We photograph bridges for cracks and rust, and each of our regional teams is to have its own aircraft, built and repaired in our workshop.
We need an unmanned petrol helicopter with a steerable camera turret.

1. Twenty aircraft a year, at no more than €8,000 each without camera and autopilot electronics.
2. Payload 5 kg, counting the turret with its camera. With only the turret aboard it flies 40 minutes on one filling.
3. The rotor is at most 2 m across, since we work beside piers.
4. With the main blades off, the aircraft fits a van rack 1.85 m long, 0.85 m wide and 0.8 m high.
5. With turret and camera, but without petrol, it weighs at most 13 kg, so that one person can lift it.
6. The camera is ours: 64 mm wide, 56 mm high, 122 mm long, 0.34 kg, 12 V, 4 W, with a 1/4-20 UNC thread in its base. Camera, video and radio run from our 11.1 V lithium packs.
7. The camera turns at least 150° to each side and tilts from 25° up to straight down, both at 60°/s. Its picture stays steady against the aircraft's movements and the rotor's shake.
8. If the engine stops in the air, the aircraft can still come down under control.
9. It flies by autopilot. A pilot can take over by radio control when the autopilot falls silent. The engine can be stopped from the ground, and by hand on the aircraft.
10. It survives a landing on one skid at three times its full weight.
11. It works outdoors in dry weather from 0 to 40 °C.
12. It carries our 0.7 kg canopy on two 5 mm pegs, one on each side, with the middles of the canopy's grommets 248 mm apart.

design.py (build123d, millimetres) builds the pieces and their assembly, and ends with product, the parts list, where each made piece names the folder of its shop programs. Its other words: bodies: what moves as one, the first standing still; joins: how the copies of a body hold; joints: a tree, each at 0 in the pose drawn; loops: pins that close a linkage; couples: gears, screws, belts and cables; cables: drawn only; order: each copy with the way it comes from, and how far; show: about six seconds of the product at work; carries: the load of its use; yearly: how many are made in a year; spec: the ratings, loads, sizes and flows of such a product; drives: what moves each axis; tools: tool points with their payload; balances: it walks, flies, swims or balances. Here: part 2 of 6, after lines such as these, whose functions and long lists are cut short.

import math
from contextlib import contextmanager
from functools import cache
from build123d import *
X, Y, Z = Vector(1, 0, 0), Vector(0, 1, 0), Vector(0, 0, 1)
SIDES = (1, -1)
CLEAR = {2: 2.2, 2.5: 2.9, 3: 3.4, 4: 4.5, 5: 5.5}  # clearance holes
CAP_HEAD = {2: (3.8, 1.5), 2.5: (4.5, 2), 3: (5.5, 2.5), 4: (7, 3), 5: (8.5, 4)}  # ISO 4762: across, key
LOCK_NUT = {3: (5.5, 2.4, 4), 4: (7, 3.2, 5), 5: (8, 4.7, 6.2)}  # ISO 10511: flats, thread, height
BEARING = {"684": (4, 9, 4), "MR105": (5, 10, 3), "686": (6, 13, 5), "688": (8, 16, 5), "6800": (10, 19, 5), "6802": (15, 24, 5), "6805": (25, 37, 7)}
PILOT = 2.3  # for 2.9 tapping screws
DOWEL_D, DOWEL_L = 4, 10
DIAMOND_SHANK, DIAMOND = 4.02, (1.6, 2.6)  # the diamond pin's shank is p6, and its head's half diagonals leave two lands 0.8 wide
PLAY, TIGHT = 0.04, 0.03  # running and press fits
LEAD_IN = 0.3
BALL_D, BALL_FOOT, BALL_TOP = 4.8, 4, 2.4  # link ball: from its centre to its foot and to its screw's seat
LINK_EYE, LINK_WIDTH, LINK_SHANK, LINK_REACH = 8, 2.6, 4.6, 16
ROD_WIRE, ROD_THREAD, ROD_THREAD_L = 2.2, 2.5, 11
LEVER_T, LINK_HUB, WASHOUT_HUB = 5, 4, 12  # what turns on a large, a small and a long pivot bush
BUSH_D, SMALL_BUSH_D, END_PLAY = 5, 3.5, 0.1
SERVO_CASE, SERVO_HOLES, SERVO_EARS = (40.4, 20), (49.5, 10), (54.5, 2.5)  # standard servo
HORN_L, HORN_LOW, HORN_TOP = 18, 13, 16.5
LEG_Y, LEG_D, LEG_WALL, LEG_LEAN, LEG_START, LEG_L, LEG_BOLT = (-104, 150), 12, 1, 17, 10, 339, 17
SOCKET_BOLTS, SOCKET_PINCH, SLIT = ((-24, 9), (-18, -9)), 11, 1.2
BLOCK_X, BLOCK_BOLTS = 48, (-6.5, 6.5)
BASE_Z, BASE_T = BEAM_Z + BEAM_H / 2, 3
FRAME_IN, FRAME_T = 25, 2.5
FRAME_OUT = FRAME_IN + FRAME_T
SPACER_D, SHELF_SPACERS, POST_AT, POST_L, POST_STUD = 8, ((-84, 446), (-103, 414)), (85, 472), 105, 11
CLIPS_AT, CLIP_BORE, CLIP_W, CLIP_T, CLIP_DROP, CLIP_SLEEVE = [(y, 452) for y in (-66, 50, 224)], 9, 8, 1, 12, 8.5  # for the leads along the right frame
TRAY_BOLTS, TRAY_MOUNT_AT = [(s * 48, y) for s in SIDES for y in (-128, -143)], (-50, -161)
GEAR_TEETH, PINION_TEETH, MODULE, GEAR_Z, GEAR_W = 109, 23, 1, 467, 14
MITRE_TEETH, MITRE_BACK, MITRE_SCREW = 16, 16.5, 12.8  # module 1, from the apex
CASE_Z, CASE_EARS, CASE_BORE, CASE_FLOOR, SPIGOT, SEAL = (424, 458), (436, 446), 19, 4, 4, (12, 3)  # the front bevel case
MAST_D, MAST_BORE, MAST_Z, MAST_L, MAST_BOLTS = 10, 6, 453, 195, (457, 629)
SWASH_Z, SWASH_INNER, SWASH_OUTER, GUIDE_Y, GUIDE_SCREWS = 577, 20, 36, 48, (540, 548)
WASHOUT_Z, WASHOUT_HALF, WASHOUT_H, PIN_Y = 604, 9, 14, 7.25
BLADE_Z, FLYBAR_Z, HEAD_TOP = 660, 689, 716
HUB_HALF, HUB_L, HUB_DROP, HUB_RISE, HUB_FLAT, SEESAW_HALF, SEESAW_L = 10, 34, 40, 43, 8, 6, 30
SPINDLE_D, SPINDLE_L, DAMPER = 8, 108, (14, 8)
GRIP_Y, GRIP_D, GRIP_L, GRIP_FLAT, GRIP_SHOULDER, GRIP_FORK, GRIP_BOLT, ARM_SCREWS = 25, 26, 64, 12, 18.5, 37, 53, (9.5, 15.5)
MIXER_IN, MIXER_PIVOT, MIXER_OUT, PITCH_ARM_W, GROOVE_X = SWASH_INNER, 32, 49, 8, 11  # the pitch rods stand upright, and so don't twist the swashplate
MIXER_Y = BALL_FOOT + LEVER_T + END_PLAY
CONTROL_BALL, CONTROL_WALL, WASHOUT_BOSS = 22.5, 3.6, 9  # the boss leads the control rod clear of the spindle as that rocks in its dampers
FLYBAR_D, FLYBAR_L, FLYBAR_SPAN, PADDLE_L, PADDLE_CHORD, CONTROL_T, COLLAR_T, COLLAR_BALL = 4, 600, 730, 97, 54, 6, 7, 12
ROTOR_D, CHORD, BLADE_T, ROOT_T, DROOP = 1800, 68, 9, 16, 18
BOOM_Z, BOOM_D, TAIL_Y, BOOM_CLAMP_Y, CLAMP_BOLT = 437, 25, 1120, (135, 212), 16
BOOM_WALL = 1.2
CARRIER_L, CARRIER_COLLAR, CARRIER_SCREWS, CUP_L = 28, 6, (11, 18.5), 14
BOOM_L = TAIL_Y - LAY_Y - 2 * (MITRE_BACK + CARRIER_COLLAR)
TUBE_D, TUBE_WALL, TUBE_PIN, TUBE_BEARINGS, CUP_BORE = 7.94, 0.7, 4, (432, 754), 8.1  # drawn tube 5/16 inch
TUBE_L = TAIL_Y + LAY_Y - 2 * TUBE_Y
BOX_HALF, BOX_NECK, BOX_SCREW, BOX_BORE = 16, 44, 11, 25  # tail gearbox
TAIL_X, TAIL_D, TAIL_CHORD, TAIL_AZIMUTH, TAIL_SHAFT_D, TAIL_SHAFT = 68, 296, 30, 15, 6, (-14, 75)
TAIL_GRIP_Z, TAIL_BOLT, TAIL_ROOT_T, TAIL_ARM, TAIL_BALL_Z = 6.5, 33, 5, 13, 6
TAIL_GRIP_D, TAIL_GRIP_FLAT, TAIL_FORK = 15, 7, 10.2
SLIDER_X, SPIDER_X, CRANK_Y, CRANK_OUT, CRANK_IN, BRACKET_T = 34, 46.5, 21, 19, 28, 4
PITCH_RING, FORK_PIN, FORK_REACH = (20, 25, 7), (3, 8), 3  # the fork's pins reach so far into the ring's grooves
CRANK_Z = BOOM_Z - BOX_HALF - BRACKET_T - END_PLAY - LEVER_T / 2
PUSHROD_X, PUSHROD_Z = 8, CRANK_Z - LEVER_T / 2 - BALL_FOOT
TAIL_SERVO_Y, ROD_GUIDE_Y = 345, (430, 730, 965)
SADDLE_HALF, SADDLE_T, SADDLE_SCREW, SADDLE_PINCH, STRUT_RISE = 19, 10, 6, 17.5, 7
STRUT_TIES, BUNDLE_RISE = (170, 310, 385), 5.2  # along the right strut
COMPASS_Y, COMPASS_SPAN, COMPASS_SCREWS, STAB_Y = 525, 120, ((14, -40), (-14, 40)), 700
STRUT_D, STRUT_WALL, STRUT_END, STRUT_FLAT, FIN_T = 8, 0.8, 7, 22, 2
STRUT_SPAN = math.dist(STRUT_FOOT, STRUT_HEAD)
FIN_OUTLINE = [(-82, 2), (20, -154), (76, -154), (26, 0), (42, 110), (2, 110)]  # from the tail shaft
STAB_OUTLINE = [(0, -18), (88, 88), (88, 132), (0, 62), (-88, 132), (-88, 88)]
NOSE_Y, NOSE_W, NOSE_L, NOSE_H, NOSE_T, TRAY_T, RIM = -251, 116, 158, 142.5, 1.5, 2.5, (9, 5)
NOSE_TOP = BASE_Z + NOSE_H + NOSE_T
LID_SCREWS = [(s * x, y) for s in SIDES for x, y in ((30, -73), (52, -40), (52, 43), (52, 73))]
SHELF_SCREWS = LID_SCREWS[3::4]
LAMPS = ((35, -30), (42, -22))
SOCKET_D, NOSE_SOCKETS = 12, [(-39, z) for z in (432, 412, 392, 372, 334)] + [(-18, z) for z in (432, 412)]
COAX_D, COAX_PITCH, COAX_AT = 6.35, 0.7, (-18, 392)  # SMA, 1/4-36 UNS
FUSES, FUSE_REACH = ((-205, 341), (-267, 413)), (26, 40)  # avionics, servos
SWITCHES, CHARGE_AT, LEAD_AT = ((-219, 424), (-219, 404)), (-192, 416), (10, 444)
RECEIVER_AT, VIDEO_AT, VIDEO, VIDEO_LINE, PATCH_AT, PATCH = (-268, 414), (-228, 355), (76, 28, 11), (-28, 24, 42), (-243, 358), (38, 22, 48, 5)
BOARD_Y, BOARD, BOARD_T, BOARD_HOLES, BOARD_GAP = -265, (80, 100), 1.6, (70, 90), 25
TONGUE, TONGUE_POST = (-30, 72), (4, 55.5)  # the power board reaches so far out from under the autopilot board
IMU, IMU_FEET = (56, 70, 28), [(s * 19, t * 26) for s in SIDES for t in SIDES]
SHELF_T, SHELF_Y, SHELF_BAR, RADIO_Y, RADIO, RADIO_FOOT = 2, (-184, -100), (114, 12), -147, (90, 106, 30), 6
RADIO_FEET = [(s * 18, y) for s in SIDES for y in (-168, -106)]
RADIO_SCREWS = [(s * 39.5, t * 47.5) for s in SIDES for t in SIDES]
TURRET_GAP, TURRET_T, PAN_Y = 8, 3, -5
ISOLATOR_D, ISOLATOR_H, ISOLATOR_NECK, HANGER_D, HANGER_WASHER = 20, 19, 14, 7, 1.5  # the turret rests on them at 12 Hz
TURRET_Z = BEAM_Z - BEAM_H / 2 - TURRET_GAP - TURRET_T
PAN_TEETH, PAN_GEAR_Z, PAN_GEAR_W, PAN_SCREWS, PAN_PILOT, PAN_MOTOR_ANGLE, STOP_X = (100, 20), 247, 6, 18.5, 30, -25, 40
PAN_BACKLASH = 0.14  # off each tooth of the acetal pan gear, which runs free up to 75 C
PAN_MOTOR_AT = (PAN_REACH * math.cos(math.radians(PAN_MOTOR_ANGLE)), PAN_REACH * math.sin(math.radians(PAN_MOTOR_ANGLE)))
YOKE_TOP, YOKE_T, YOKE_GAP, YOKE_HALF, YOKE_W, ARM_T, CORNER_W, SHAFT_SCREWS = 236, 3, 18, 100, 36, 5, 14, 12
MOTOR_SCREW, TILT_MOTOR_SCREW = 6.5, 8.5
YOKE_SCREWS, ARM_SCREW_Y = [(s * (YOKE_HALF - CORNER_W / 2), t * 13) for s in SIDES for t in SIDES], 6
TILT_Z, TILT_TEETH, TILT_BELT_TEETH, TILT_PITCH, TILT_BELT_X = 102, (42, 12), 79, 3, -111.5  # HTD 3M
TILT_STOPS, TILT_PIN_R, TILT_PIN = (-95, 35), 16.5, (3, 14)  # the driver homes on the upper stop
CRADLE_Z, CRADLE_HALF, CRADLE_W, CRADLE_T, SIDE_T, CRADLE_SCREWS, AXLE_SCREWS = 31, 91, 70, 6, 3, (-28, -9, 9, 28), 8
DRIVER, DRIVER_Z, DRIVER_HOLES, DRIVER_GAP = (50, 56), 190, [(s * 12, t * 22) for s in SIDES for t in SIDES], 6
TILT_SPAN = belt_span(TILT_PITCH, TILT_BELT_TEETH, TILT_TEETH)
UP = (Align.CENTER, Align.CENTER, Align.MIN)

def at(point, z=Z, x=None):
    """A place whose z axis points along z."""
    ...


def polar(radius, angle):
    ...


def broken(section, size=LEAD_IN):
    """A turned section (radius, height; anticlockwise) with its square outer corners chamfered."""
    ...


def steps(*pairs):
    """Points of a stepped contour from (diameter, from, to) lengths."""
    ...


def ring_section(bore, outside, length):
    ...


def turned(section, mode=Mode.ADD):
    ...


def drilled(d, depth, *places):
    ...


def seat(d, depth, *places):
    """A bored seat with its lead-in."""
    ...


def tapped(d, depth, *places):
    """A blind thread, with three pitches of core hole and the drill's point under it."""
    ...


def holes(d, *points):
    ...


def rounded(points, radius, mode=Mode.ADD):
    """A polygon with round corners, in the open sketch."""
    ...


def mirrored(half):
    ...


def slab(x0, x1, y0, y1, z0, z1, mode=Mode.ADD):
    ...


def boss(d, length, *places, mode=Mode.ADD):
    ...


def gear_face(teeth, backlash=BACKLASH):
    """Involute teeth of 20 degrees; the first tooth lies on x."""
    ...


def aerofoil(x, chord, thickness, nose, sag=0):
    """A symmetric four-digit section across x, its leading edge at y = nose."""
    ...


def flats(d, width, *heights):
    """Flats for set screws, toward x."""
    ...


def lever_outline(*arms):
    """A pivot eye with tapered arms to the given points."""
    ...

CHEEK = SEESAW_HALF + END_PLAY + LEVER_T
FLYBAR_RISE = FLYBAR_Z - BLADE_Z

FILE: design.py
def make_rotor_hub():
    """The origin lies where mast and spindle meet."""
    with BuildPart() as hub:
        with BuildSketch(Plane.YZ):
            rounded(mirrored([(HUB_L / 2, -HUB_HALF), (HUB_L / 2, HUB_HALF), (CHEEK, HUB_HALF + 5), (CHEEK, HUB_RISE)]), 2.5)
            with Locations((0, FLYBAR_RISE)):
                RectangleRounded(2 * (SEESAW_HALF + END_PLAY), 19.5, 2.5, mode=Mode.SUBTRACT)
        extrude(amount=HUB_HALF, both=True)
        with BuildSketch(Plane.XY.offset(-HUB_DROP)):
            Circle(HUB_HALF)
            Rectangle(2 * HUB_FLAT, 30, mode=Mode.INTERSECT)
        extrude(amount=HUB_DROP - HUB_HALF)
        seat(MAST_D, MAST_Z + MAST_L + 1 - BLADE_Z + HUB_DROP, at((0, 0, -HUB_DROP), -Z))
        drilled(2, 6, *[at((0, s * PIN_Y, -HUB_DROP), -Z) for s in SIDES])
        drilled(3.1, 2 * HUB_FLAT, at((HUB_FLAT, 0, MAST_BOLTS[1] - BLADE_Z), X))
        seat(*DAMPER, *[at((0, s * HUB_L / 2, 0), s * Y) for s in SIDES])
        drilled(SPINDLE_D + 1, HUB_L, at((0, HUB_L / 2, 0), Y))
        drilled(BUSH_D, 2 * CHEEK, at((0, CHEEK, FLYBAR_RISE), Y))
        drilled(3, 6, (0, 0, HUB_RISE))
    return hub.part


BUTTON_H = HEAD_TOP - BLADE_Z - HUB_RISE
BUTTON_SECTION = broken([*steps((12, 0, BUTTON_H - 4)), (22.5, BUTTON_H - 4), (22.5, BUTTON_H - 3), (6, BUTTON_H), *steps((6, BUTTON_H, 6), (CLEAR[3], 6, 0))])


def make_stop_button():
    with BuildPart() as button:
        turned(BUTTON_SECTION)
    return button.part


SPINDLE_SECTION = broken(steps((SPINDLE_D, 0, SPINDLE_L), (0, SPINDLE_L, 0)))


def make_spindle():
    with BuildPart() as spindle:
        turned(SPINDLE_SECTION)
        tapped(4, 12, at((0, 0, SPINDLE_L)), at((0, 0, 0), -Z))
    return spindle.part


STEP_WASHER_SECTION = broken(steps((13, 0, 1.5), (10.4, 1.5, GRIP_Y - HUB_L / 2), (SPINDLE_D + 0.1, GRIP_Y - HUB_L / 2, 0)))


def make_step_washer():
    """Flat face on the damper, step on the bearing's inner ring."""
    with BuildPart() as washer:
        turned(STEP_WASHER_SECTION)
    return washer.part


SPINDLE_WASHER_T = 2.5
SPINDLE_WASHER_SECTION = broken(ring_section(4.2, 13, SPINDLE_WASHER_T))


def make_spindle_washer():
    """Takes a blade's pull of 2 kN from the thrust bearing to the spindle's screw."""
    with BuildPart() as washer:
        turned(SPINDLE_WASHER_SECTION)
    return washer.part


PITCH_ARM_L, PITCH_ARM_T = 20, 6
GRIP_SECTION = broken([(10.5, 0), (GRIP_D / 2, 4), (GRIP_D / 2, GRIP_L - 8), (10.5, GRIP_L),
                       *steps((16.2, GRIP_L, GRIP_SHOULDER + 5.4), (16, GRIP_SHOULDER + 5, GRIP_SHOULDER), (13.5, GRIP_SHOULDER, 5), (16, 5, 0))])


def make_blade_grip():
    """z runs out along the blade, x toward its leading edge."""
    with BuildPart() as grip:
        turned(GRIP_SECTION)
        slab(-15, 15, -ROOT_T / 2, ROOT_T / 2, GRIP_FORK, GRIP_L, Mode.SUBTRACT)
        for s in SIDES:
            slab(-15, 15, s * GRIP_FLAT, s * 15, GRIP_FORK, GRIP_L, Mode.SUBTRACT)
        with BuildSketch(Plane.YZ.offset(GROOVE_X)):
            SlotCenterToCenter(2 * PITCH_ARM_L, PITCH_ARM_W, rotation=90)
        extrude(amount=GRIP_D, mode=Mode.SUBTRACT)
        drilled(3, GROOVE_X, *[at((GROOVE_X, 0, z), X) for z in ARM_SCREWS])
        drilled(5.1, 2 * GRIP_FLAT, at((0, GRIP_FLAT, GRIP_BOLT), Y))
    return grip.part


def make_pitch_arm():
    """It lies in the grip's groove, and reaches in beside the hub."""
    back, inner = GROOVE_X + PITCH_ARM_T, MIXER_Y - GRIP_Y
    with BuildPart() as arm:
        with BuildSketch(Plane.XZ):
            rounded([(GROOVE_X, PITCH_ARM_L), (GROOVE_X, 0), (22, inner), (MIXER_PIVOT + 4.5, inner), (MIXER_PIVOT + 4.5, inner + 5), (27, inner + 5), (back, 3), (back, PITCH_ARM_L)], 2.2)
        extrude(amount=(PITCH_ARM_W - END_PLAY) / 2, both=True)
        drilled(CLEAR[3], PITCH_ARM_T, *[at((back, 0, z), X) for z in ARM_SCREWS])
        drilled(3, 5, (MIXER_PIVOT, 0, inner + 5))
    return arm.part


def make_mixing_lever():
    ends = [(x - MIXER_PIVOT, 0) for x in (MIXER_IN, MIXER_OUT)]
    with BuildPart() as lever:
        with BuildSketch():
            lever_outline(*ends)
            holes(BUSH_D, (0, 0))
            holes(2, *ends)
        extrude(amount=LEVER_T)
    return lever.part


SEESAW_SECTION = broken(steps((13, 0, SEESAW_L), (9, SEESAW_L, SEESAW_L - 4), (7.5, SEESAW_L - 4, SEESAW_L - 5), (4.5, SEESAW_L - 5, 5), (7.5, 5, 4), (9, 4, 0)))


def make_seesaw():
    with BuildPart() as seesaw:
        turned(SEESAW_SECTION)
        Box(2 * SEESAW_HALF, 20, 2 * SEESAW_L, mode=Mode.INTERSECT)
        drilled(3, 2 * SEESAW_HALF, at((SEESAW_HALF, 0, SEESAW_L / 2), X))
    return seesaw.part


def make_flybar():
    with BuildPart() as rod:
        Cylinder(FLYBAR_D / 2, FLYBAR_L)
    return rod.part


def make_control_arm():
    """z runs out along the flybar. It is cranked round the hub, so that its ball lies on the teeter axis."""
    wall, crank = CONTROL_BALL - BALL_FOOT, SEESAW_L / 2 + 3
    with BuildPart() as arm:
        with BuildSketch(Plane.XY.offset(0.5)):
            rounded([(-6, -4.5), (2, -4.5), (wall, -3), (wall, 3), (2, 4.5), (-6, 4.5)], 1)
        extrude(amount=CONTROL_T)
        with BuildSketch(Plane.XY.offset(0.5)):
            with Locations((wall - CONTROL_WALL / 2, 0)):
                RectangleRounded(CONTROL_WALL, 6, 1)
        extrude(amount=-crank - 0.5)
        boss(5.5, 0.5, (0, 0, 0))
        drilled(FLYBAR_D, CONTROL_T + 0.5, (0, 0, CONTROL_T + 0.5))
        drilled(3, 6, at((-6, 0, CONTROL_T / 2 + 0.5), -X))
        drilled(2, CONTROL_WALL, at((wall, 0, -SEESAW_L / 2), X))
    return arm.part


SLEEVE_FROM = SEESAW_L / 2 + 0.5 + CONTROL_T
SLEEVE_SECTION = broken(ring_section(FLYBAR_D + 0.1, 6.5, MIXER_OUT - COLLAR_T / 2 - SLEEVE_FROM))


def make_flybar_sleeve():
    with BuildPart() as sleeve:
        turned(SLEEVE_SECTION)
    return sleeve.part


def make_link_collar():
    with BuildPart() as collar:
        with BuildSketch():
            rounded([(-6, -4), (COLLAR_BALL - BALL_FOOT, -4), (COLLAR_BALL - BALL_FOOT, 4), (-6, 4)], 1.8)
            holes(FLYBAR_D, (0, 0))
        extrude(amount=COLLAR_T / 2, both=True)
        drilled(3, 6, at((-6, 0, 0), -X))
        drilled(2, 7, at((COLLAR_BALL - BALL_FOOT, 0, 0), X))
    return collar.part


WEIGHT_SECTION = broken(ring_section(FLYBAR_D, 14, 8), 1)


def make_flybar_weight():
    with BuildPart() as weight:
        turned(WEIGHT_SECTION)
        drilled(3, 7, at((7, 0, 4), X))
    return weight.part


PADDLE_DEPTH = FLYBAR_L / 2 - (FLYBAR_SPAN / 2 - PADDLE_L)
FLYBAR_THREAD_L = PADDLE_DEPTH + 2


def make_paddle():
    with BuildPart() as paddle:
        loft([aerofoil(x, chord, 8, 15) for x, chord in ((0, PADDLE_CHORD), (PADDLE_L, PADDLE_CHORD - 6))])
        drilled(4.95, 8, at((0, 0, 0), -X))  # knurled heat-set insert M4
        drilled(4.2, PADDLE_DEPTH + 1, at((0, 0, 0), -X))
    return paddle.part


# Rods, between the centres of their balls
ROD_SPAN = {"Servo rod": 55, "Pitch rod": BLADE_Z - SWASH_Z, "Control rod": 89, "Throttle rod": 131, "Tail pushrod": TAIL_Y - CRANK_Y - TAIL_SERVO_Y}
ROD_SHORT = 8  # a rod ends so far from each ball


def rod(name):
    length = ROD_SPAN[name] - 2 * ROD_SHORT
    with BuildPart() as part:
        Cylinder(ROD_WIRE / 2, length)
        boss(ROD_THREAD, ROD_THREAD_L, *[at((0, 0, s * length / 2), -s * Z) for s in SIDES])
    return part.part


def make_servo_rod():
    return rod("Servo rod")


def make_pitch_rod():
    return rod("Pitch rod")


def make_control_rod():
    return rod("Control rod")


def make_throttle_rod():
    return rod("Throttle rod")


def make_tail_pushrod():
    return rod("Tail pushrod")


# ---------------------------------------------------------------- tail
BOOM_HOLES = [(z - CARRIER_COLLAR, 1) for z in CARRIER_SCREWS] + [(BOOM_L - z + CARRIER_COLLAR, -1) for z in CARRIER_SCREWS]


def make_boom():
    with BuildPart() as boom:
        turned(ring_section(BOOM_D - 2 * BOOM_WALL, BOOM_D, BOOM_L))
        drilled(CLEAR[3], 3, *[at((s * BOOM_D / 2, 0, z), s * X) for z, s in BOOM_HOLES])
    return boom.part


PLUG_D = BOOM_D - 2 * BOOM_WALL - 0.1
CARRIER_SECTION = broken(steps((CASE_BORE - PLAY, 0, SPIGOT), (BOOM_D - PLAY, SPIGOT, CARRIER_COLLAR), (PLUG_D, CARRIER_COLLAR, CARRIER_L),
                               (13, CARRIER_L, CARRIER_L - 5), (11, CARRIER_L - 5, 5), (13, 5, 0)))


def make_bevel_carrier():
    with BuildPart() as carrier:
        turned(CARRIER_SECTION)
        drilled(3, PLUG_D / 2, *[at((PLUG_D / 2, 0, z), X) for z in CARRIER_SCREWS])
    return carrier.part


STUB_SECTION = broken(steps((6, -10, CARRIER_L), (8, CARRIER_L, CARRIER_L + 0.5), (12, CARRIER_L + 0.5, CARRIER_L + CUP_L), (CUP_BORE, CARRIER_L + CUP_L, CARRIER_L + 3.5), (0, CARRIER_L + 3.5, -10)))


def make_stub_shaft():
    """Carries a mitre gear; its slotted cup takes the pin of the torque tube."""
    with BuildPart() as stub:
        turned(STUB_SECTION)
        flats(6, 5, MITRE_SCREW - MITRE_BACK)
        slab(-7, 7, -1.05, 1.05, CARRIER_L + 6, CARRIER_L + CUP_L, Mode.SUBTRACT)
    return stub.part


def make_torque_tube():
    with BuildPart() as tube:
        turned(ring_section(TUBE_D - 2 * TUBE_WALL, TUBE_D, TUBE_L))
        drilled(2, TUBE_D, *[at((TUBE_D / 2, 0, z), X) for z in (TUBE_PIN, TUBE_L - TUBE_PIN)])
    return tube.part


HOLDER_SECTION = broken(steps((BOOM_D - 2 * BOOM_WALL + 0.4, -2.5, 7.5), (14, 7.5, 5), (15.8, 5, 0), (14, 0, -2.5)), 0.6)


def make_bearing_holder():
    """Rubber, with a lip on each side of its bearing; it is pushed in and drawn out with the torque tube."""
    with BuildPart() as holder:
        turned(HOLDER_SECTION)
    return holder.part


BOX_CORNERS = [(s * BOX_SCREW, t * BOX_SCREW) for s in SIDES for t in SIDES]


def make_tail_gearbox():
    """The origin lies where the two shafts meet."""
    with BuildPart() as box:
        with BuildSketch(Plane.YZ):
            RectangleRounded(2 * BOX_HALF, 2 * BOX_HALF, 4)
            Rectangle(BOX_HALF, 2 * BOX_HALF, align=(Align.MAX, Align.CENTER))
        extrude(amount=BOX_HALF, both=True)
        with BuildSketch(Plane.XZ):
            rounded(mirrored([(7, -BOX_HALF), (BOX_HALF, -7), (BOX_HALF, 7), (7, BOX_HALF)]), 3)
        extrude(amount=BOX_NECK)
        seat(BOOM_D, BOX_NECK - MITRE_BACK - SPIGOT, at((0, -BOX_NECK, 0), -Y))
        drilled(CASE_BORE, BOX_NECK - 3, at((0, -BOX_NECK, 0), -Y))
        seat(BOX_BORE, BOX_HALF + 9, at((BOX_HALF, 0, 0), X))
        drilled(13, BOX_HALF - TAIL_SHAFT[0], at((BOX_HALF, 0, 0), X))
        drilled(10, BOX_HALF - TAIL_SHAFT[0] + 0.5, at((BOX_HALF, 0, 0), X))
        tapped(2.5, 7, *[at((s * BOX_HALF, y, z), s * X) for s in SIDES for y, z in BOX_CORNERS])
        drilled(CLEAR[3], 5, *[at((0, -MITRE_BACK - z, -BOX_HALF), -Z) for z in CARRIER_SCREWS])
    return box.part


def make_gearbox_cover():
    with BuildPart() as cover:
        with BuildSketch():
            RectangleRounded(2 * BOX_HALF - 1, 2 * BOX_HALF - 1, 4)
            holes(CLEAR[2.5], *BOX_CORNERS)
        extrude(amount=3)
        boss(18, 7, (0, 0, 0))
        boss(BOX_BORE - PLAY, 2, (0, 0, -2))
        seat(15, 2.5, at((0, 0, -2), -Z))
        drilled(13, 7.5, at((0, 0, -2), -Z))
        drilled(10, 9, (0, 0, 7))
    return cover.part


TAIL_SHAFT_L, TAIL_STEP = TAIL_SHAFT[1] - TAIL_SHAFT[0], MITRE_BACK + 6 - TAIL_SHAFT[0]
TAIL_FLATS = (MITRE_SCREW - TAIL_SHAFT[0], TAIL_X - TAIL_SHAFT[0])
TAIL_SHAFT_SECTION = broken(steps((TAIL_SHAFT_D, 0, TAIL_STEP), (TAIL_SHAFT_D - PLAY, TAIL_STEP, TAIL_SHAFT_L), (0, TAIL_SHAFT_L, 0)))


def make_tail_shaft():
    with BuildPart() as shaft:
        turned(TAIL_SHAFT_SECTION)
        flats(TAIL_SHAFT_D, 5, *TAIL_FLATS)
    return shaft.part


MITRE_FRONT = 6.4
TAIL_SLEEVE_SECTION = broken(ring_section(TAIL_SHAFT_D + 0.1, 8, MITRE_FRONT - TAIL_SHAFT[0] - 5 - 0.05), 0.15)


def make_tail_sleeve():
    """Leads the tail rotor's thrust from the mitre gear into the right-hand bearing."""
    with BuildPart() as sleeve:
        turned(TAIL_SLEEVE_SECTION)
    return sleeve.part


STUD, TAIL_OUTER, TAIL_THRUST = TAIL_GRIP_Z + 12, TAIL_GRIP_Z + 4.5, TAIL_GRIP_Z + 7.5
TAIL_HUB_SECTION = broken(steps((5, -STUD, -TAIL_GRIP_Z), (6.8, -TAIL_GRIP_Z, -6), (14, -6, 6), (6.8, 6, TAIL_GRIP_Z), (5, TAIL_GRIP_Z, STUD), (0, STUD, -STUD)))


def make_tail_hub():
    with BuildPart() as hub:
        turned(TAIL_HUB_SECTION)
        tapped(3, 8.5, at((0, 0, STUD)), at((0, 0, -STUD), -Z))
        drilled(TAIL_SHAFT_D, 14, at((7, 0, 0), X))
        drilled(3, 7, at((0, 7, 0), Y))
    return hub.part


TAIL_FORK_Z, TAIL_GRIP_END = TAIL_BOLT - 9, TAIL_BOLT + 6
TAIL_EAR, TAIL_EAR_R, TAIL_SEAT = (TAIL_BALL_Z + BALL_FOOT, TAIL_BALL_Z + BALL_FOOT + 5), 3.2, BEARING["MR105"][1]
TAIL_GRIP_SECTION = [*steps((TAIL_GRIP_D, TAIL_GRIP_Z, TAIL_GRIP_END), (TAIL_SEAT, TAIL_GRIP_END, TAIL_OUTER), (8, TAIL_OUTER, TAIL_GRIP_Z + 3), (TAIL_SEAT, TAIL_GRIP_Z + 3, TAIL_GRIP_Z + LEAD_IN)),
                     (TAIL_SEAT / 2 + LEAD_IN, TAIL_GRIP_Z)]


def make_tail_grip():
    """z runs out along the blade from the tail shaft, which lies along x."""
    lean = math.degrees(math.asin((TAIL_GRIP_D / 2 - TAIL_EAR_R) / TAIL_ARM))
    x, y = polar(TAIL_EAR_R, -lean)
    with BuildPart() as grip:
        turned(TAIL_GRIP_SECTION)
        with BuildSketch(Plane.XY.offset(TAIL_EAR[0])):
            Polygon(*mirrored([(x, y - TAIL_ARM), polar(TAIL_GRIP_D / 2, -lean)]), align=None)
            with Locations((0, -TAIL_ARM)):
                Circle(TAIL_EAR_R)
            holes(TAIL_SEAT + 2, (0, 0))
        extrude(amount=TAIL_EAR[1] - TAIL_EAR[0])
        for s in SIDES:
            slab(s * TAIL_GRIP_FLAT, s * 9, -9, 9, TAIL_FORK_Z, TAIL_GRIP_END, Mode.SUBTRACT)
        slab(-TAIL_FORK / 2, TAIL_FORK / 2, -9, 9, TAIL_FORK_Z, TAIL_GRIP_END, Mode.SUBTRACT)
        drilled(3.1, 2 * TAIL_GRIP_FLAT, at((TAIL_GRIP_FLAT, 0, TAIL_BOLT), X))
        drilled(2, TAIL_EAR[1] - TAIL_EAR[0], (0, -TAIL_ARM, TAIL_EAR[1]))
    return grip.part


SPIDER_BORE = 7.5
SLIDER_SECTION = broken(steps((10.4, -5, -2.5), (8, -2.5, 2.5), (SPIDER_BORE - PLAY, 2.5, SPIDER_X - SLIDER_X + 2.5), (TAIL_SHAFT_D, SPIDER_X - SLIDER_X + 2.5, -5)), 0.15)


def make_tail_slider():
    with BuildPart() as slider:
        turned(SLIDER_SECTION)
    return slider.part


SPIDER_HALF = TAIL_BALL_Z - LINK_HUB / 2 - END_PLAY


def make_tail_spider():
    back = SPIDER_X - SLIDER_X - 2.5
    with BuildPart() as spider:
        with BuildSketch():
            RectangleRounded(2 * TAIL_ARM + 6, 2 * SPIDER_HALF, 1)
            Circle(6)
        extrude(amount=2.5, both=True)
        boss(10.4, back - 2.5, (0, 0, -back))
        seat(SPIDER_BORE, back + 2.5, at((0, 0, -back), -Z))
        drilled(2, 2 * SPIDER_HALF, *[at((s * TAIL_ARM, SPIDER_HALF, 0), Y) for s in SIDES])
    return spider.part


RING_GROOVE, RING_GROOVE_DEPTH = FORK_PIN[0] + 0.05, FORK_REACH + 0.4


def make_pitch_ring():
    """z lies along the tail shaft. The fork's pins run in a groove above and one below, so that it is pushed on its axis."""
    width, height, length = PITCH_RING
    with BuildPart() as ring:
        with BuildSketch():
            RectangleRounded(width, height, 3)
            holes(13.5, (0, 0))
        extrude(amount=length / 2, both=True)
        seat(BEARING["688"][1], length / 2 + 2.5, (0, 0, length / 2))
        for s in SIDES:
            slab(-width, width, s * (height / 2 - RING_GROOVE_DEPTH), s * height, -RING_GROOVE / 2, RING_GROOVE / 2, Mode.SUBTRACT)
    return ring.part


FORK_GAP, FORK_W, CRANK_LOW = PITCH_RING[1] / 2 + END_PLAY, 8, CRANK_Z - BOOM_Z - LEVER_T / 2


def make_bellcrank():
    """A fork with its lever in one piece; the origin lies on its pivot, at the height of the tail shaft."""
    top, tip, back, riser = FORK_GAP + LEVER_T, CRANK_OUT + 3, -4.5, (6.2, 10)
    with BuildPart() as crank:
        with BuildSketch(Plane.YZ) as side:
            Polygon((back, CRANK_LOW), (riser[1], CRANK_LOW), (riser[1], -top), (tip, -top), (tip, -FORK_GAP), (riser[1], -FORK_GAP), (riser[1], FORK_GAP), (tip, FORK_GAP), (tip, top),
                    (back, top), (back, FORK_GAP), (riser[0], FORK_GAP), (riser[0], CRANK_LOW + LEVER_T), (back, CRANK_LOW + LEVER_T), align=None)
            fillet(side.vertices().filter_by(lambda v: riser[0] - 0.1 < v.X < riser[1] + 0.1), 1.6)
        extrude(amount=FORK_W / 2, both=True)
        slab(-CRANK_IN - 3, 0, -3, 3, CRANK_LOW, CRANK_LOW + LEVER_T)
        drilled(BUSH_D, top - CRANK_LOW, (0, 0, top))
        drilled(FORK_PIN[0], 2 * top, (0, CRANK_OUT, top))
        drilled(2, LEVER_T, (-CRANK_IN, 0, CRANK_LOW + LEVER_T))
    return crank.part


CRANK_POST_L = BOX_HALF + PITCH_RING[1] / 2
CRANK_POST_SECTION = broken(steps((8, 0, CRANK_POST_L), (0, CRANK_POST_L, 0)))


def make_crank_post():
    with BuildPart() as post:
        turned(CRANK_POST_SECTION)
        tapped(3, 8, at((0, 0, CRANK_POST_L)), at((0, 0, 0), -Z))
    return post.part


def make_crank_bracket():
    screws = [(0, -MITRE_BACK - z) for z in CARRIER_SCREWS]
    with BuildPart() as bracket:
        with BuildSketch():
            rounded([(-6, -41), (8, -41), (SLIDER_X + 5, -CRANK_Y - 6), (SLIDER_X + 5, -CRANK_Y + 4), (SLIDER_X - 8, -CRANK_Y + 4), (8, -21), (-6, -21)], 4)
            holes(CLEAR[3], *screws, (SLIDER_X, -CRANK_Y))
        extrude(amount=BRACKET_T)
    return bracket.part


def make_fin():
    with BuildPart() as fin:
        with BuildSketch():
            rounded(FIN_OUTLINE, 8)
            holes(CLEAR[2.5], *BOX_CORNERS)
        extrude(amount=FIN_T)
    return fin.part


def make_stabiliser():
    with BuildPart() as plate:
        with BuildSketch():
            rounded(STAB_OUTLINE, 5)
            holes(CLEAR[3], (SADDLE_SCREW, 0), (-SADDLE_SCREW, 0))
        extrude(amount=FIN_T)
    return plate.part


def make_saddle():
    with BuildPart() as saddle:
        with BuildSketch():
            rounded(mirrored([(8, -SADDLE_PINCH - 4.5), (8, -13.5), (SADDLE_HALF, -6), (SADDLE_HALF, SADDLE_HALF)]), 2.5)
        extrude(amount=SADDLE_T / 2, both=True)
        seat(BOOM_D, SADDLE_T, (0, 0, SADDLE_T / 2))
        slab(-SLIT / 2, SLIT / 2, -30, 0, -6, 6, Mode.SUBTRACT)
        drilled(CLEAR[3], 8, at((8, -SADDLE_PINCH, 0), X))
        drilled(3, 8, at((-8, -SADDLE_PINCH, 0), -X))
        drilled(3, 10, *[at((s * SADDLE_SCREW, SADDLE_HALF, 0), Y) for s in SIDES], *[at((s * SADDLE_HALF, STRUT_RISE, 0), s * X) for s in SIDES])
    return saddle.part


def make_compass_plate():
    with BuildPart() as plate:
        with BuildSketch():
            RectangleRounded(2 * SADDLE_HALF + 2, COMPASS_SPAN + 12, 3)
            SlotOverall(96, 16, rotation=90, mode=Mode.SUBTRACT)
            holes(CLEAR[3], *COMPASS_SCREWS, *[(s * SADDLE_SCREW, t * COMPASS_SPAN / 2) for s in SIDES for t in SIDES])
        extrude(amount=2)
    return plate.part

def make_strut():
    """Along z from its lower hole; both ends are pressed flat."""
    width, run = math.pi * (STRUT_D - STRUT_WALL) / 2 + STRUT_WALL, 1.2 * STRUT_D
    start = STRUT_FLAT - STRUT_END
    with BuildPart() as strut:
        boss(STRUT_D, STRUT_SPAN - 2 * (start + run), (0, 0, start + run))
        for end in (Plane.XY, Plane((0, 0, STRUT_SPAN), x_dir=X, z_dir=-Z)):
            with BuildSketch(end.offset(start)):
                SlotOverall(width, 2 * STRUT_WALL, rotation=90)
            with BuildSketch(end.offset(start + run)):
                SlotOverall(STRUT_D - 0.1, STRUT_D - 0.3, rotation=90)
            loft()
            with BuildSketch(end.offset(-STRUT_END)):
                SlotOverall(width, 2 * STRUT_WALL, rotation=90)
            extrude(amount=STRUT_FLAT)
        boss(STRUT_D - 2 * STRUT_WALL, STRUT_SPAN - 2 * (start + run), (0, 0, start + run), mode=Mode.SUBTRACT)
        drilled(CLEAR[4], 4, at((2, 0, 0), X))
        drilled(CLEAR[3], 4, at((2, 0, STRUT_SPAN), X))
    return strut.part


TAIL_SERVO_X, TAIL_SERVO_Z = PUSHROD_X + HORN_L, PUSHROD_Z + BALL_FOOT + HORN_TOP
MOUNT_PINCH = (-19, 18)


def make_servo_mount():
    """A slit sleeve on the boom, with a window for the tail servo; the origin lies on the boom beside the case's middle."""
    floor = TAIL_SERVO_Z - BOOM_Z
    with BuildPart() as mount:
        boss(BOOM_D + 6, 58, at((0, -29, 0), Y))
        slab(-23, -12, -29, 29, -4, 4)
        slab(8, TAIL_SERVO_X + 13, -29, 29, floor, floor + 8)
        drilled(BOOM_D + 0.04, 58, at((0, 29, 0), Y))
        slab(-24, 0, -30, 30, -SLIT / 2, SLIT / 2, Mode.SUBTRACT)
        with Locations((TAIL_SERVO_X, 0, 0)):
            Box(SERVO_CASE[1] + 0.6, SERVO_CASE[0] + 0.6, 40, mode=Mode.SUBTRACT)
        drilled(PILOT, 8, *[(TAIL_SERVO_X + s * SERVO_HOLES[1] / 2, t * SERVO_HOLES[0] / 2, floor + 8) for s in SIDES for t in SIDES])
        drilled(CLEAR[3], 8, *[(MOUNT_PINCH[0], s * MOUNT_PINCH[1], 4) for s in SIDES])
    return mount.part


def make_rod_guide():
    drop = PUSHROD_Z - BOOM_Z
    with BuildPart() as guide:
        with BuildSketch():
            Circle(BOOM_D / 2 + 2)
            rounded([(-2, -10), (PUSHROD_X - 6.5, drop - 4.5), (PUSHROD_X + 6.5, drop - 4.5), (11, -6)], 3)
            holes(BOOM_D + 0.2, (0, 0))
            with Locations((PUSHROD_X, drop)):
                SlotOverall(7.5, 3.6, mode=Mode.SUBTRACT)
        extrude(amount=4, both=True)
    return guide.part


# ---------------------------------------------------------------- avionics housings
def nose_shell(side):
    """One half of the nose box, folded from sheet; the two are welded along the middle."""
    wall = lambda y, z: at((side * NOSE_W / 2, y - NOSE_Y, z - BASE_Z), side * X)
    with BuildPart() as shell:
        with BuildSketch():
            RectangleRounded(NOSE_W, NOSE_L, 2 * NOSE_T)
            RectangleRounded(NOSE_W - 2 * NOSE_T, NOSE_L - 2 * NOSE_T, NOSE_T, mode=Mode.SUBTRACT)
            with Locations((-side * NOSE_W / 2, 0)):
                Rectangle(NOSE_W, 2 * NOSE_L, mode=Mode.SUBTRACT)
        extrude(amount=NOSE_H)
        if side > 0:
            drilled(6.2, NOSE_T, *[wall(*p) for p in (*SWITCHES, RECEIVER_AT, VIDEO_AT)])
            drilled(SOCKET_D + 0.2, NOSE_T, wall(*CHARGE_AT))
            drilled(9, NOSE_T, at((LEAD_AT[0], -NOSE_L / 2, LEAD_AT[1] - BASE_Z), -Y))
        else:
            drilled(SOCKET_D + 0.2, NOSE_T, *[wall(*p) for p in FUSES], *[at((x, NOSE_L / 2, z - BASE_Z), Y) for x, z in NOSE_SOCKETS])
            drilled(6.5, NOSE_T, at((COAX_AT[0], NOSE_L / 2, COAX_AT[1] - BASE_Z), Y))
    return shell.part


def make_left_shell():
    return nose_shell(1)


def make_right_shell():
    return nose_shell(-1)


def make_box_rim():
    with BuildPart() as rim:
        with BuildSketch():
            RectangleRounded(NOSE_W - 2 * NOSE_T - 0.2, NOSE_L - 2 * NOSE_T - 0.2, 2.5)
            RectangleRounded(NOSE_W - 2 * (NOSE_T + RIM[0]), NOSE_L - 2 * (NOSE_T + RIM[0]), 4, mode=Mode.SUBTRACT)
            holes(3, *LID_SCREWS)
        extrude(amount=RIM[1])
    return rim.part


def make_box_lid():
    with BuildPart() as lid:
        with BuildSketch():
            RectangleRounded(NOSE_W, NOSE_L, 2 * NOSE_T)
            holes(CLEAR[3], *LID_SCREWS)
            holes(3.1, *LAMPS)
        extrude(amount=NOSE_T)
    return lid.part


BOARD_POSTS = [(s * BOARD_HOLES[0] / 2, t * BOARD_HOLES[1] / 2) for s in SIDES for t in SIDES]
POWER_POSTS = BOARD_POSTS + [TONGUE_POST]
POWER_OUTLINE = [(-BOARD[0] / 2, -BOARD[1] / 2), (BOARD[0] / 2, -BOARD[1] / 2), (BOARD[0] / 2, TONGUE[1]), TONGUE, (TONGUE[0], BOARD[1] / 2), (-BOARD[0] / 2, BOARD[1] / 2)]


def make_nose_tray():
    """The floor of the nose box, with the tongue that bolts under the base plate."""
    shift = BOARD_Y - NOSE_Y
    with BuildPart() as tray:
        with BuildSketch():
            rounded(mirrored([(NOSE_W / 2, -NOSE_L / 2), (NOSE_W / 2, -120 - NOSE_Y)]), 2 * NOSE_T)
            holes(CLEAR[3], *LID_SCREWS, *[(x, y + shift) for x, y in POWER_POSTS])
            holes(CLEAR[4], *[(x, y - NOSE_Y) for x, y in TRAY_BOLTS], *[(x, y + shift) for x, y in IMU_FEET])
            with Locations((0, -143 - NOSE_Y)):
                RectangleRounded(66, 30, 8, mode=Mode.SUBTRACT)
        extrude(amount=TRAY_T)
    return tray.part


SHELF_CHEEK = [(-170, 0), (-170, -14), (-112, -51), (-94, -51), (-76, -16), (-76, -5), (SHELF_Y[1], -5), (SHELF_Y[1], 0)]  # y, and down from the shelf's underside


def make_shelf():
    """Folded over the frames; it stays the top of the nose box and carries the radio box."""
    inner = FRAME_OUT - SHELF_T
    with BuildPart() as shelf:
        with BuildSketch(Plane.XZ.offset(-SHELF_Y[1])):
            with Locations((0, SHELF_T - 60)):
                RectangleRounded(2 * (FRAME_OUT + SHELF_T), 120, 2 * SHELF_T)
            with Locations((0, -60)):
                RectangleRounded(2 * FRAME_OUT, 120, SHELF_T, mode=Mode.SUBTRACT)
            with Locations((0, -SHELF_T - 70)):
                Rectangle(80, 140, mode=Mode.SUBTRACT)
        extrude(amount=SHELF_Y[1] - SHELF_CHEEK[0][0])
        slab(-inner + 1, inner - 1, SHELF_Y[0], SHELF_CHEEK[0][0], 0, SHELF_T)
        with BuildSketch():
            with Locations((0, SHELF_Y[0] + SHELF_BAR[1] / 2)):
                RectangleRounded(*SHELF_BAR, 2)
        extrude(amount=SHELF_T)
        with BuildSketch(Plane.YZ.offset(FRAME_OUT), Plane.YZ.offset(-FRAME_OUT - SHELF_T)):
            Polygon(*[(y, min(z, -SHELF_T)) for y, z in SHELF_CHEEK], align=None)
            holes(CLEAR[3], *[(y, z - NOSE_TOP) for y, z in SHELF_SPACERS])
        extrude(amount=SHELF_T, dir=X)
        drilled(CLEAR[3], SHELF_T, *[(x, y, SHELF_T) for x, y in RADIO_FEET], *[(x, NOSE_Y + y, SHELF_T) for x, y in SHELF_SCREWS])
    return shelf.part


def make_radio_box():
    with BuildPart() as box:
        with BuildSketch():
            RectangleRounded(*RADIO[:2], 4)
        extrude(amount=RADIO[2])
        with BuildSketch(Plane.XY.offset(2)):
            RectangleRounded(RADIO[0] - 4, RADIO[1] - 4, 2)
            with Locations(*RADIO_SCREWS):
                RectangleRounded(9, 9, 2, mode=Mode.SUBTRACT)
        extrude(amount=RADIO[2], mode=Mode.SUBTRACT)
        boss(9, RADIO_FOOT, *[(x, y - RADIO_Y, -RADIO_FOOT) for x, y in RADIO_FEET])
        drilled(CLEAR[3], RADIO_FOOT + 2, *[(x, y - RADIO_Y, 2) for x, y in RADIO_FEET])
        drilled(PILOT, 10, *[(x, y, RADIO[2]) for x, y in RADIO_SCREWS])
        drilled(6.5, 2, at((20, -RADIO[1] / 2, 14), -Y), at((RADIO[0] / 2, 20, 18), X), at((-RADIO[0] / 2, -25, 20), -X))  # cable ways
    return box.part


def make_radio_lid():
    with BuildPart() as lid:
        with BuildSketch():
            RectangleRounded(*RADIO[:2], 4)
            holes(CLEAR[3], *RADIO_SCREWS)
        extrude(amount=NOSE_T)
    return lid.part


def board(size, posts):
    with BuildPart() as laminate:
        with BuildSketch():
            Rectangle(*size)
            holes(3.2, *posts)
        extrude(amount=BOARD_T)
    return laminate.part


def make_power_board():
    with BuildPart() as laminate:
        with BuildSketch():
            Polygon(*POWER_OUTLINE, align=None)
            holes(3.2, *POWER_POSTS)
        extrude(amount=BOARD_T)
    return laminate.part


def make_autopilot_board():
    return board(BOARD, BOARD_POSTS)


def make_turret_board():
    return board(DRIVER, DRIVER_HOLES)


# ---------------------------------------------------------------- turret
def make_turret_plate():
    with BuildPart() as plate:
        with BuildSketch():
            rounded(mirrored([(60, -117), (122, -40), (122, 128), (60, 163)]), 10)
            holes(ISOLATOR_NECK, *[(s * BLOCK_X, y) for s in SIDES for y in LEG_Y])
            holes(26, (0, PAN_Y))
            holes(CLEAR[3], *[(x, y + PAN_Y) for x, y in [polar(PAN_SCREWS, a) for a in range(45, 360, 90)]])
            rounded(mirrored([(30, -98), (14, -42)]), 8, Mode.SUBTRACT)
            rounded(mirrored([(14, 34), (34, 142)]), 8, Mode.SUBTRACT)
            for s in SIDES:
                rounded([(s * 38, -34), (s * 58, -82), (s * 82, -40), (s * 82, 118), (s * 58, 130), (s * 38, 30)], 8, Mode.SUBTRACT)
        extrude(amount=TURRET_T)
    return plate.part


PAN_H = TURRET_Z - PAN_GEAR_Z
PAN_HOUSING_SECTION = broken(steps((PAN_PILOT - PLAY, 0, PAN_GEAR_W), (46, PAN_GEAR_W, PAN_H), (24, PAN_H, PAN_H - 5), (21.5, PAN_H - 5, 5), (24, 5, 0)))


def make_pan_housing():
    with BuildPart() as housing:
        turned(PAN_HOUSING_SECTION)
        drilled(3, PAN_H, *[(*polar(PAN_SCREWS, a), PAN_H) for a in range(45, 360, 90)])
    return housing.part


PAN_SHOULDER, PAN_GROOVE = PAN_GEAR_Z - YOKE_TOP, TURRET_Z - YOKE_TOP
PAN_SHAFT_SECTION = broken(steps((32, 0, 5), (17.6, 5, PAN_SHOULDER), (15, PAN_SHOULDER, PAN_GROOVE), (14.3, PAN_GROOVE, PAN_GROOVE + 1.1),
                                 (15, PAN_GROOVE + 1.1, PAN_GROOVE + 4), (11, PAN_GROOVE + 4, 0)))  # groove for DIN 471


def make_pan_shaft():
    with BuildPart() as shaft:
        turned(PAN_SHAFT_SECTION)
        drilled(3, 5, *[(*polar(SHAFT_SCREWS, a), 5) for a in range(45, 360, 90)])
    return shaft.part


PAN_GEAR_SECTION = ring_section(PAN_PILOT, MODULE * (PAN_TEETH[0] + 2), PAN_GEAR_W)


def make_pan_gear():
    with BuildPart() as gear:
        with BuildSketch():
            add(gear_face(PAN_TEETH[0], PAN_BACKLASH))
            holes(PAN_PILOT, (0, 0))
            holes(CLEAR[3], *[polar(PAN_SCREWS, a) for a in range(45, 360, 90)])
            holes(3, (STOP_X, 0))
            holes(18, *[polar(35, a) for a in range(30, 360, 60)])
        extrude(amount=PAN_GEAR_W)
    return gear.part


PINION_HUB = 8.5
PAN_PINION_SECTION = broken(steps((12, -PINION_HUB, 0), (MODULE * (PAN_TEETH[1] + 2), 0, PAN_GEAR_W), (4, PAN_GEAR_W, -PINION_HUB)))


def make_pan_pinion():
    with BuildPart() as pinion:
        turned(PAN_PINION_SECTION)
        with BuildSketch():
            Circle(MODULE * PAN_TEETH[1])
            add(gear_face(PAN_TEETH[1]), mode=Mode.SUBTRACT)
        extrude(amount=PAN_GEAR_W, mode=Mode.SUBTRACT)
        drilled(3, 6, at((6, 0, -5), X))
    return pinion.part


def yoke_plate(upper):
    x, y = PAN_MOTOR_AT
    with BuildPart() as plate:
        with BuildSketch():
            rounded([(-YOKE_HALF, -YOKE_W / 2), (x - 30, -YOKE_W / 2), (x - 11, y - 14), (x + 11, y - 14), (x + 30, -YOKE_W / 2),
                     (YOKE_HALF, -YOKE_W / 2), (YOKE_HALF, YOKE_W / 2), (-YOKE_HALF, YOKE_W / 2)], 2)
            holes(CLEAR[3], *YOKE_SCREWS)
            holes(20, (-68, 0), (72, 2))
            if upper:
                holes(13, (0, 0))
                holes(CLEAR[3], *[polar(SHAFT_SCREWS, a) for a in range(45, 360, 90)])
                holes(3, (-STOP_X, 0))
                holes(7, (x, y))
                holes(CLEAR[2], (x - MOTOR_SCREW, y), (x + MOTOR_SCREW, y))
            else:
                holes(18, (x, y))
                SlotOverall(90, 24, mode=Mode.SUBTRACT)
        extrude(amount=YOKE_T)
    return plate.part


def make_yoke_top():
    return yoke_plate(True)


def make_yoke_tie():
    return yoke_plate(False)


def make_yoke_corner():
    with BuildPart() as block:
        Box(CORNER_W, YOKE_W, YOKE_GAP)
        drilled(3, YOKE_GAP, *[(0, y, YOKE_GAP / 2) for _, y in YOKE_SCREWS[:2]])
        drilled(3, CORNER_W, *[at((CORNER_W / 2, s * ARM_SCREW_Y, 0), X) for s in SIDES])
    return block.part


CORNER_Z = YOKE_TOP - YOKE_T - YOKE_GAP / 2
TILT_PIN_AT = polar(TILT_PIN_R, 90 - sum(TILT_STOPS) / 2)
TILT_EAR = 90 - (TILT_STOPS[1] - TILT_STOPS[0]) / 2 - math.degrees(math.asin(TILT_PIN[0] / 2 / TILT_PIN_R))


def yoke_arm(left):
    """The origin lies on the tilt axis; x runs aft and y up."""
    with BuildPart() as arm:
        with BuildSketch():
            rounded(mirrored([(8, -14), (YOKE_W / 2, 0), (YOKE_W / 2, YOKE_TOP - TILT_Z)]), 5)
            holes(BEARING["688"][1], (0, 0))
            holes(CLEAR[3], *[(s * ARM_SCREW_Y, CORNER_Z - TILT_Z) for s in SIDES])
            with Locations((0, 42)):
                SlotOverall(18, 15, rotation=90, mode=Mode.SUBTRACT)
            holes(9, (0, 20), (0, 62), (0, 100))
            if left:
                holes(3, *[(y, z + DRIVER_Z - TILT_Z) for y, z in DRIVER_HOLES])
                holes(15, (0, 81))
            else:
                holes(8, (0, TILT_SPAN))  # the motor shifts 0.45 each way to tension the belt
                holes(TILT_PIN[0], TILT_PIN_AT)
                holes(CLEAR[2.5], (TILT_MOTOR_SCREW, TILT_SPAN), (-TILT_MOTOR_SCREW, TILT_SPAN))
        extrude(amount=ARM_T)
    return arm.part


def make_left_arm():
    return yoke_arm(True)


def make_right_arm():
    return yoke_arm(False)


def make_cradle_side():
    """Its two ears meet the stop pin in the right arm."""
    low = CRADLE_Z - TILT_Z
    with BuildPart() as side:
        with BuildSketch():
            rounded(mirrored([(CRADLE_W / 2, low - 1.5), (CRADLE_W / 2, low + 12), polar(21, TILT_EAR), (0, 0)]), 2.5)
            Circle(14)
            holes(CLEAR[3], *[polar(AXLE_SCREWS, a) for a in (30, 150, 270)])
            holes(CLEAR[2.5], *[(y, low + CRADLE_T / 2) for y in CRADLE_SCREWS])
            holes(15, (-14, low + 19), (14, low + 19))
        extrude(amount=SIDE_T)
    return side.part


def make_cradle_floor():
    with BuildPart() as floor:
        with BuildSketch():
            Rectangle(2 * CRADLE_HALF, CRADLE_W)
            holes(6.6, (0, 0))  # 1/4-20 UNC camera screw
            holes(40, (57, 7), (-57, 7))
            with Locations((57, -24), (-57, -24)):
                SlotOverall(26, 10, mode=Mode.SUBTRACT)
            with Locations((20, 0), (-20, 0)):
                SlotOverall(54, 18, rotation=90, mode=Mode.SUBTRACT)
        extrude(amount=CRADLE_T)
        tapped(2.5, 6, *[at((s * CRADLE_HALF, y, CRADLE_T / 2), s * X) for s in SIDES for y in CRADLE_SCREWS])
    return floor.part


AXLE_SHOULDER = YOKE_HALF - CRADLE_HALF - SIDE_T
AXLE_FLAT = -TILT_BELT_X + 8 - CRADLE_HALF - SIDE_T
IDLE_AXLE_SECTION, DRIVE_AXLE_SECTION = (broken(steps((23, 0, AXLE_SHOULDER - 1), (10.4, AXLE_SHOULDER - 1, AXLE_SHOULDER), (8, AXLE_SHOULDER, end), (0, end, 0)))
                                         for end in (AXLE_SHOULDER + ARM_T + 1, AXLE_FLAT + 4))


def tilt_axle(section, *flat):
    with BuildPart() as axle:
        turned(section)
        drilled(3, AXLE_SHOULDER, *[(*polar(AXLE_SCREWS, a), AXLE_SHOULDER) for a in (30, 150, 270)])
        flats(8, 5, *flat)
    return axle.part


def make_idle_axle():
    return tilt_axle(IDLE_AXLE_SECTION)


def make_drive_axle():
    return tilt_axle(DRIVE_AXLE_SECTION, AXLE_FLAT)


# ---------------------------------------------------------------- standard parts
def hexagon(flats, z0, z1, mode=Mode.ADD):
    with BuildSketch(Plane.XY.offset(z0)) as outline:
        RegularPolygon(flats / 2, 6, major_radius=False)
    extrude(outline.sketch, z1 - z0, mode=mode)


def make_ring(bore, outside, length):
    with BuildPart() as ring:
        turned(ring_section(bore, outside, length))
    return ring.part


def make_insert(d, length):
    with BuildPart() as insert:
        turned(ring_section(d, d + 1, -length))
    return insert.part


def make_cap_screw(d, length):
    head, key = CAP_HEAD[d]
    with BuildPart() as screw:
        turned([(0, -length), (0.38 * d, -length), (d / 2, 0.12 * d - length), (d / 2, 0), (head / 2, 0), (head / 2, 0.9 * d), (head / 2 - 0.08 * d, d), (0, d)])
        hexagon(key, 0.45 * d, d, Mode.SUBTRACT)
    return screw.part


def make_button_screw(d, length):
    head, high = 1.9 * d, 0.55 * d
    with BuildPart() as screw:
        turned([(0, -length), (0.38 * d, -length), (d / 2, 0.12 * d - length), (d / 2, 0), (head / 2, 0), (head / 2, 0.15 * high), (0.43 * head, 0.5 * high), (0.23 * head, high), (0, high)])
        hexagon(0.64 * d, 0.3 * high, high, Mode.SUBTRACT)
    return screw.part


def make_set_screw(d, length):
    with BuildPart() as screw:
        turned([(0, -length), (0.38 * d, -length), (d / 2, 0.12 * d - length), (d / 2, 0), (0, 0)])
        hexagon(d / 2, -d / 2, 0, Mode.SUBTRACT)
    return screw.part


def make_tapping_screw(length):
    with BuildPart() as screw:
        turned([(0, -length), (0.3, -length), (1.45, 2.3 - length), (1.45, 0), (2.75, 0), (2.75, 1.4), (1.8, 2.4), (0, 2.4)])
        slab(-1.4, 1.4, -0.3, 0.3, 1.2, 2.4, Mode.SUBTRACT)
        slab(-0.3, 0.3, -1.4, 1.4, 1.2, 2.4, Mode.SUBTRACT)
    return screw.part


def make_lock_nut(d):
    across, thread, height = LOCK_NUT[d]
    with BuildPart() as nut:
        hexagon(across, 0, thread)
        turned([(0, thread), (0.47 * across, thread), (0.4 * across, height), (0, height)])
        drilled(d, height, (0, 0, height))
    return nut.part


def make_nut(d, across, height=2.5):
    with BuildPart() as nut:
        hexagon(across, 0, height)
        drilled(d, height, (0, 0, height))
    return nut.part


def make_dowel(d, length):
    with BuildPart() as pin:
        turned(broken(steps((d, 0, length), (0, length, 0)), 0.1 * d))
    return pin.part


def make_diamond_pin():
    """Its head is relieved along x, and so takes up the scatter in its distance from the round dowel."""
    with BuildPart() as pin:
        turned(broken(steps((DIAMOND_SHANK, 0, DOWEL_L - FRAME_T), (DOWEL_D - PLAY, DOWEL_L - FRAME_T, DOWEL_L), (0, DOWEL_L, 0))))
        with BuildSketch(Plane.XY.offset(DOWEL_L)):
            Circle(DOWEL_D)
            Polygon(*mirrored([(0, -DIAMOND[1]), (DIAMOND[0], 0), (0, DIAMOND[1])]), align=None, mode=Mode.SUBTRACT)
        extrude(amount=-FRAME_T, mode=Mode.SUBTRACT)
    return pin.part


def make_key(width, length):
    with BuildPart() as key:
        with BuildSketch():
            SlotOverall(length, width)
        extrude(amount=width)
        chamfer(key.faces().filter_by(Axis.Z).edges(), 0.2)
    return key.part


def make_inner_ring(size):
    bore, outside, width = BEARING[size]
    return make_ring(bore, bore + 0.32 * (outside - bore), width)


def make_outer_ring(size):
    bore, outside, width = BEARING[size]
    inside = bore + 0.32 * (outside - bore) + 0.1
    with BuildPart() as ring:
        turned(steps((outside, 0, width), (outside - 0.32 * (outside - bore), width, width - 0.3), (inside, width - 0.3, 0.3), (outside - 0.32 * (outside - bore), 0.3, 0)))
    return ring.part


def make_circlip():
    with BuildPart() as clip:
        with BuildSketch():
            with Locations((0, -0.5)):
                Circle(8.9)
            with Locations((0, 9)):
                RectangleRounded(8, 3.6, 1.2)
                Rectangle(1.5, 8, mode=Mode.SUBTRACT)
            holes(14.3, (0, 0))
            holes(1.5, (2.4, 9.2), (-2.4, 9.2))
        extrude(amount=1)
    return clip.part


def make_standoff(length, stud):
    with BuildPart() as post:
        hexagon(5.5, 0, length)
        boss(3, stud, (0, 0, -stud))
        drilled(3, min(7, length - 1), (0, 0, length))
    return post.part


def make_isolator():
    """A hollow silicone damper: the plate rests on its belly, and its neck is buttoned into the plate."""
    top, neck, foot = ISOLATOR_H + TURRET_T, ISOLATOR_NECK / 2, HANGER_D / 2 - 0.1
    with BuildPart() as damper:
        turned([(foot, 0), (8.5, 0), (ISOLATOR_D / 2, 5), (ISOLATOR_D / 2, ISOLATOR_H - 5), (9, ISOLATOR_H), (neck, ISOLATOR_H), (neck, top), (neck + 1, top), (neck, top + 2),
                (5, top + 2), (5, ISOLATOR_H - 2), (7.5, ISOLATOR_H - 6), (7.5, 6), (6, 3), (foot, 3)])
    return damper.part


def make_buffer(d, height):
    """Rubber between two M4 studs."""
    with BuildPart() as mount:
        turned([(0, -9), (2, -9), (2, 0), (d / 2, 0), (d / 2, 1), (0.45 * d, height / 2), (d / 2, height - 1), (d / 2, height), (2, height), (2, height + 9), (0, height + 9)])
    return mount.part


# ---------------------------------------------------------------- bought units
def make_link_ball():
    with BuildPart() as ball:
        Sphere(BALL_D / 2)
        turned([(0, -BALL_FOOT), (2.1, -BALL_FOOT), (1.45, -3), (1.45, BALL_TOP), (0, BALL_TOP)])
        drilled(2.05, 8, (0, 0, 3))
    return ball.part


def ball_eye():
    Cylinder(LINK_EYE / 2, LINK_WIDTH)
    Sphere(BALL_D / 2 + 0.03, mode=Mode.SUBTRACT)


def make_ball_link():
    with BuildPart() as link:
        with Locations(at((5, 0, 0), X)):
            Cone(1.5, LINK_SHANK / 2, 2.5, align=UP)
        boss(LINK_SHANK, LINK_REACH - 7.5, at((7.5, 0, 0), X))
        slab(2.6, 6, -1.5, 1.5, -1.2, 1.2)
        ball_eye()
        drilled(ROD_THREAD, LINK_REACH - 7, at((LINK_REACH, 0, 0), X))
    return link.part


MIXER_BALL_Y = LEVER_T + 2 * BALL_FOOT
FLYBAR_LINK = math.hypot(FLYBAR_RISE, MIXER_BALL_Y - COLLAR_BALL)


def make_flybar_link():
    with BuildPart() as link:
        slab(3, FLYBAR_LINK - 3, -2, 2, -1.2, 1.2)
        with Locations((0, 0, 0), (FLYBAR_LINK, 0, 0)):
            ball_eye()
    return link.part


def make_washout_link():
    """Broad, since the two of them turn the swashplate with the head; a ball socket at the origin, a hinge on y."""
    length = WASHOUT_Z - SWASH_Z
    with BuildPart() as link:
        with BuildSketch():
            Polygon((2.6, -2.6), (length - 1, -WASHOUT_HUB / 2), (length - 1, WASHOUT_HUB / 2), (2.6, 2.6), align=None)
            rounded([(11, 0), (length - 4, -2.8), (length - 4, 2.8)], 0.8, Mode.SUBTRACT)
        extrude(amount=1.2, both=True)
        ball_eye()
        with Locations(at((length, 0, 0), Y)):
            Cylinder(3, WASHOUT_HUB)
            Cylinder(SMALL_BUSH_D / 2, WASHOUT_HUB, mode=Mode.SUBTRACT)
    return link.part


def make_tail_link():
    """A ball socket at the origin and a hinge eye at the other end."""
    length = TAIL_X - SPIDER_X
    with BuildPart() as link:
        slab(3, length - 1, -1.9, 1.9, -1.2, 1.2)
        ball_eye()
        with Locations((length, 0, 0)):
            Cylinder(3, LINK_HUB)
            Cylinder(SMALL_BUSH_D / 2, LINK_HUB, mode=Mode.SUBTRACT)
    return link.part


def make_cable_tie():
    """Round a strut and the two leads on it."""
    with BuildPart() as tie:
        with BuildSketch():
            for grow, mode in ((0.8, Mode.ADD), (0, Mode.SUBTRACT)):
                a, b, r1, r2 = Vector(0, 0), Vector(0, -BUNDLE_RISE), STRUT_D / 2 + grow, 2.6 + grow
                way, spread = b.normalized(), math.degrees(math.acos((r1 - r2) / b.length))
                left, right = (way.rotate(Axis.Z, s * spread) for s in SIDES)
                with BuildLine():
                    Line(a + left * r1, b + left * r2)
                    ThreePointArc(b + left * r2, b + way * r2, b + right * r2)
                    Line(b + right * r2, a + right * r1)
                    ThreePointArc(a + right * r1, a - way * r1, a + left * r1)
                make_face(mode=mode)
        extrude(amount=1.25, both=True)
        slab(-2, 2, -BUNDLE_RISE - 6.5, -BUNDLE_RISE - 3, -2, 2)
    return tie.part


def make_tie_mount():
    with BuildPart() as mount:
        add(make_pad(14, 14, 1.2))
        slab(-3, 3, -3, 3, 0, 4)
        slab(-1.5, 1.5, -3, 3, 1.2, 2.6, Mode.SUBTRACT)
    return mount.part


CLIP_EYE = (CLIP_DROP, 0, CLIP_BORE / 2 + CLIP_T)
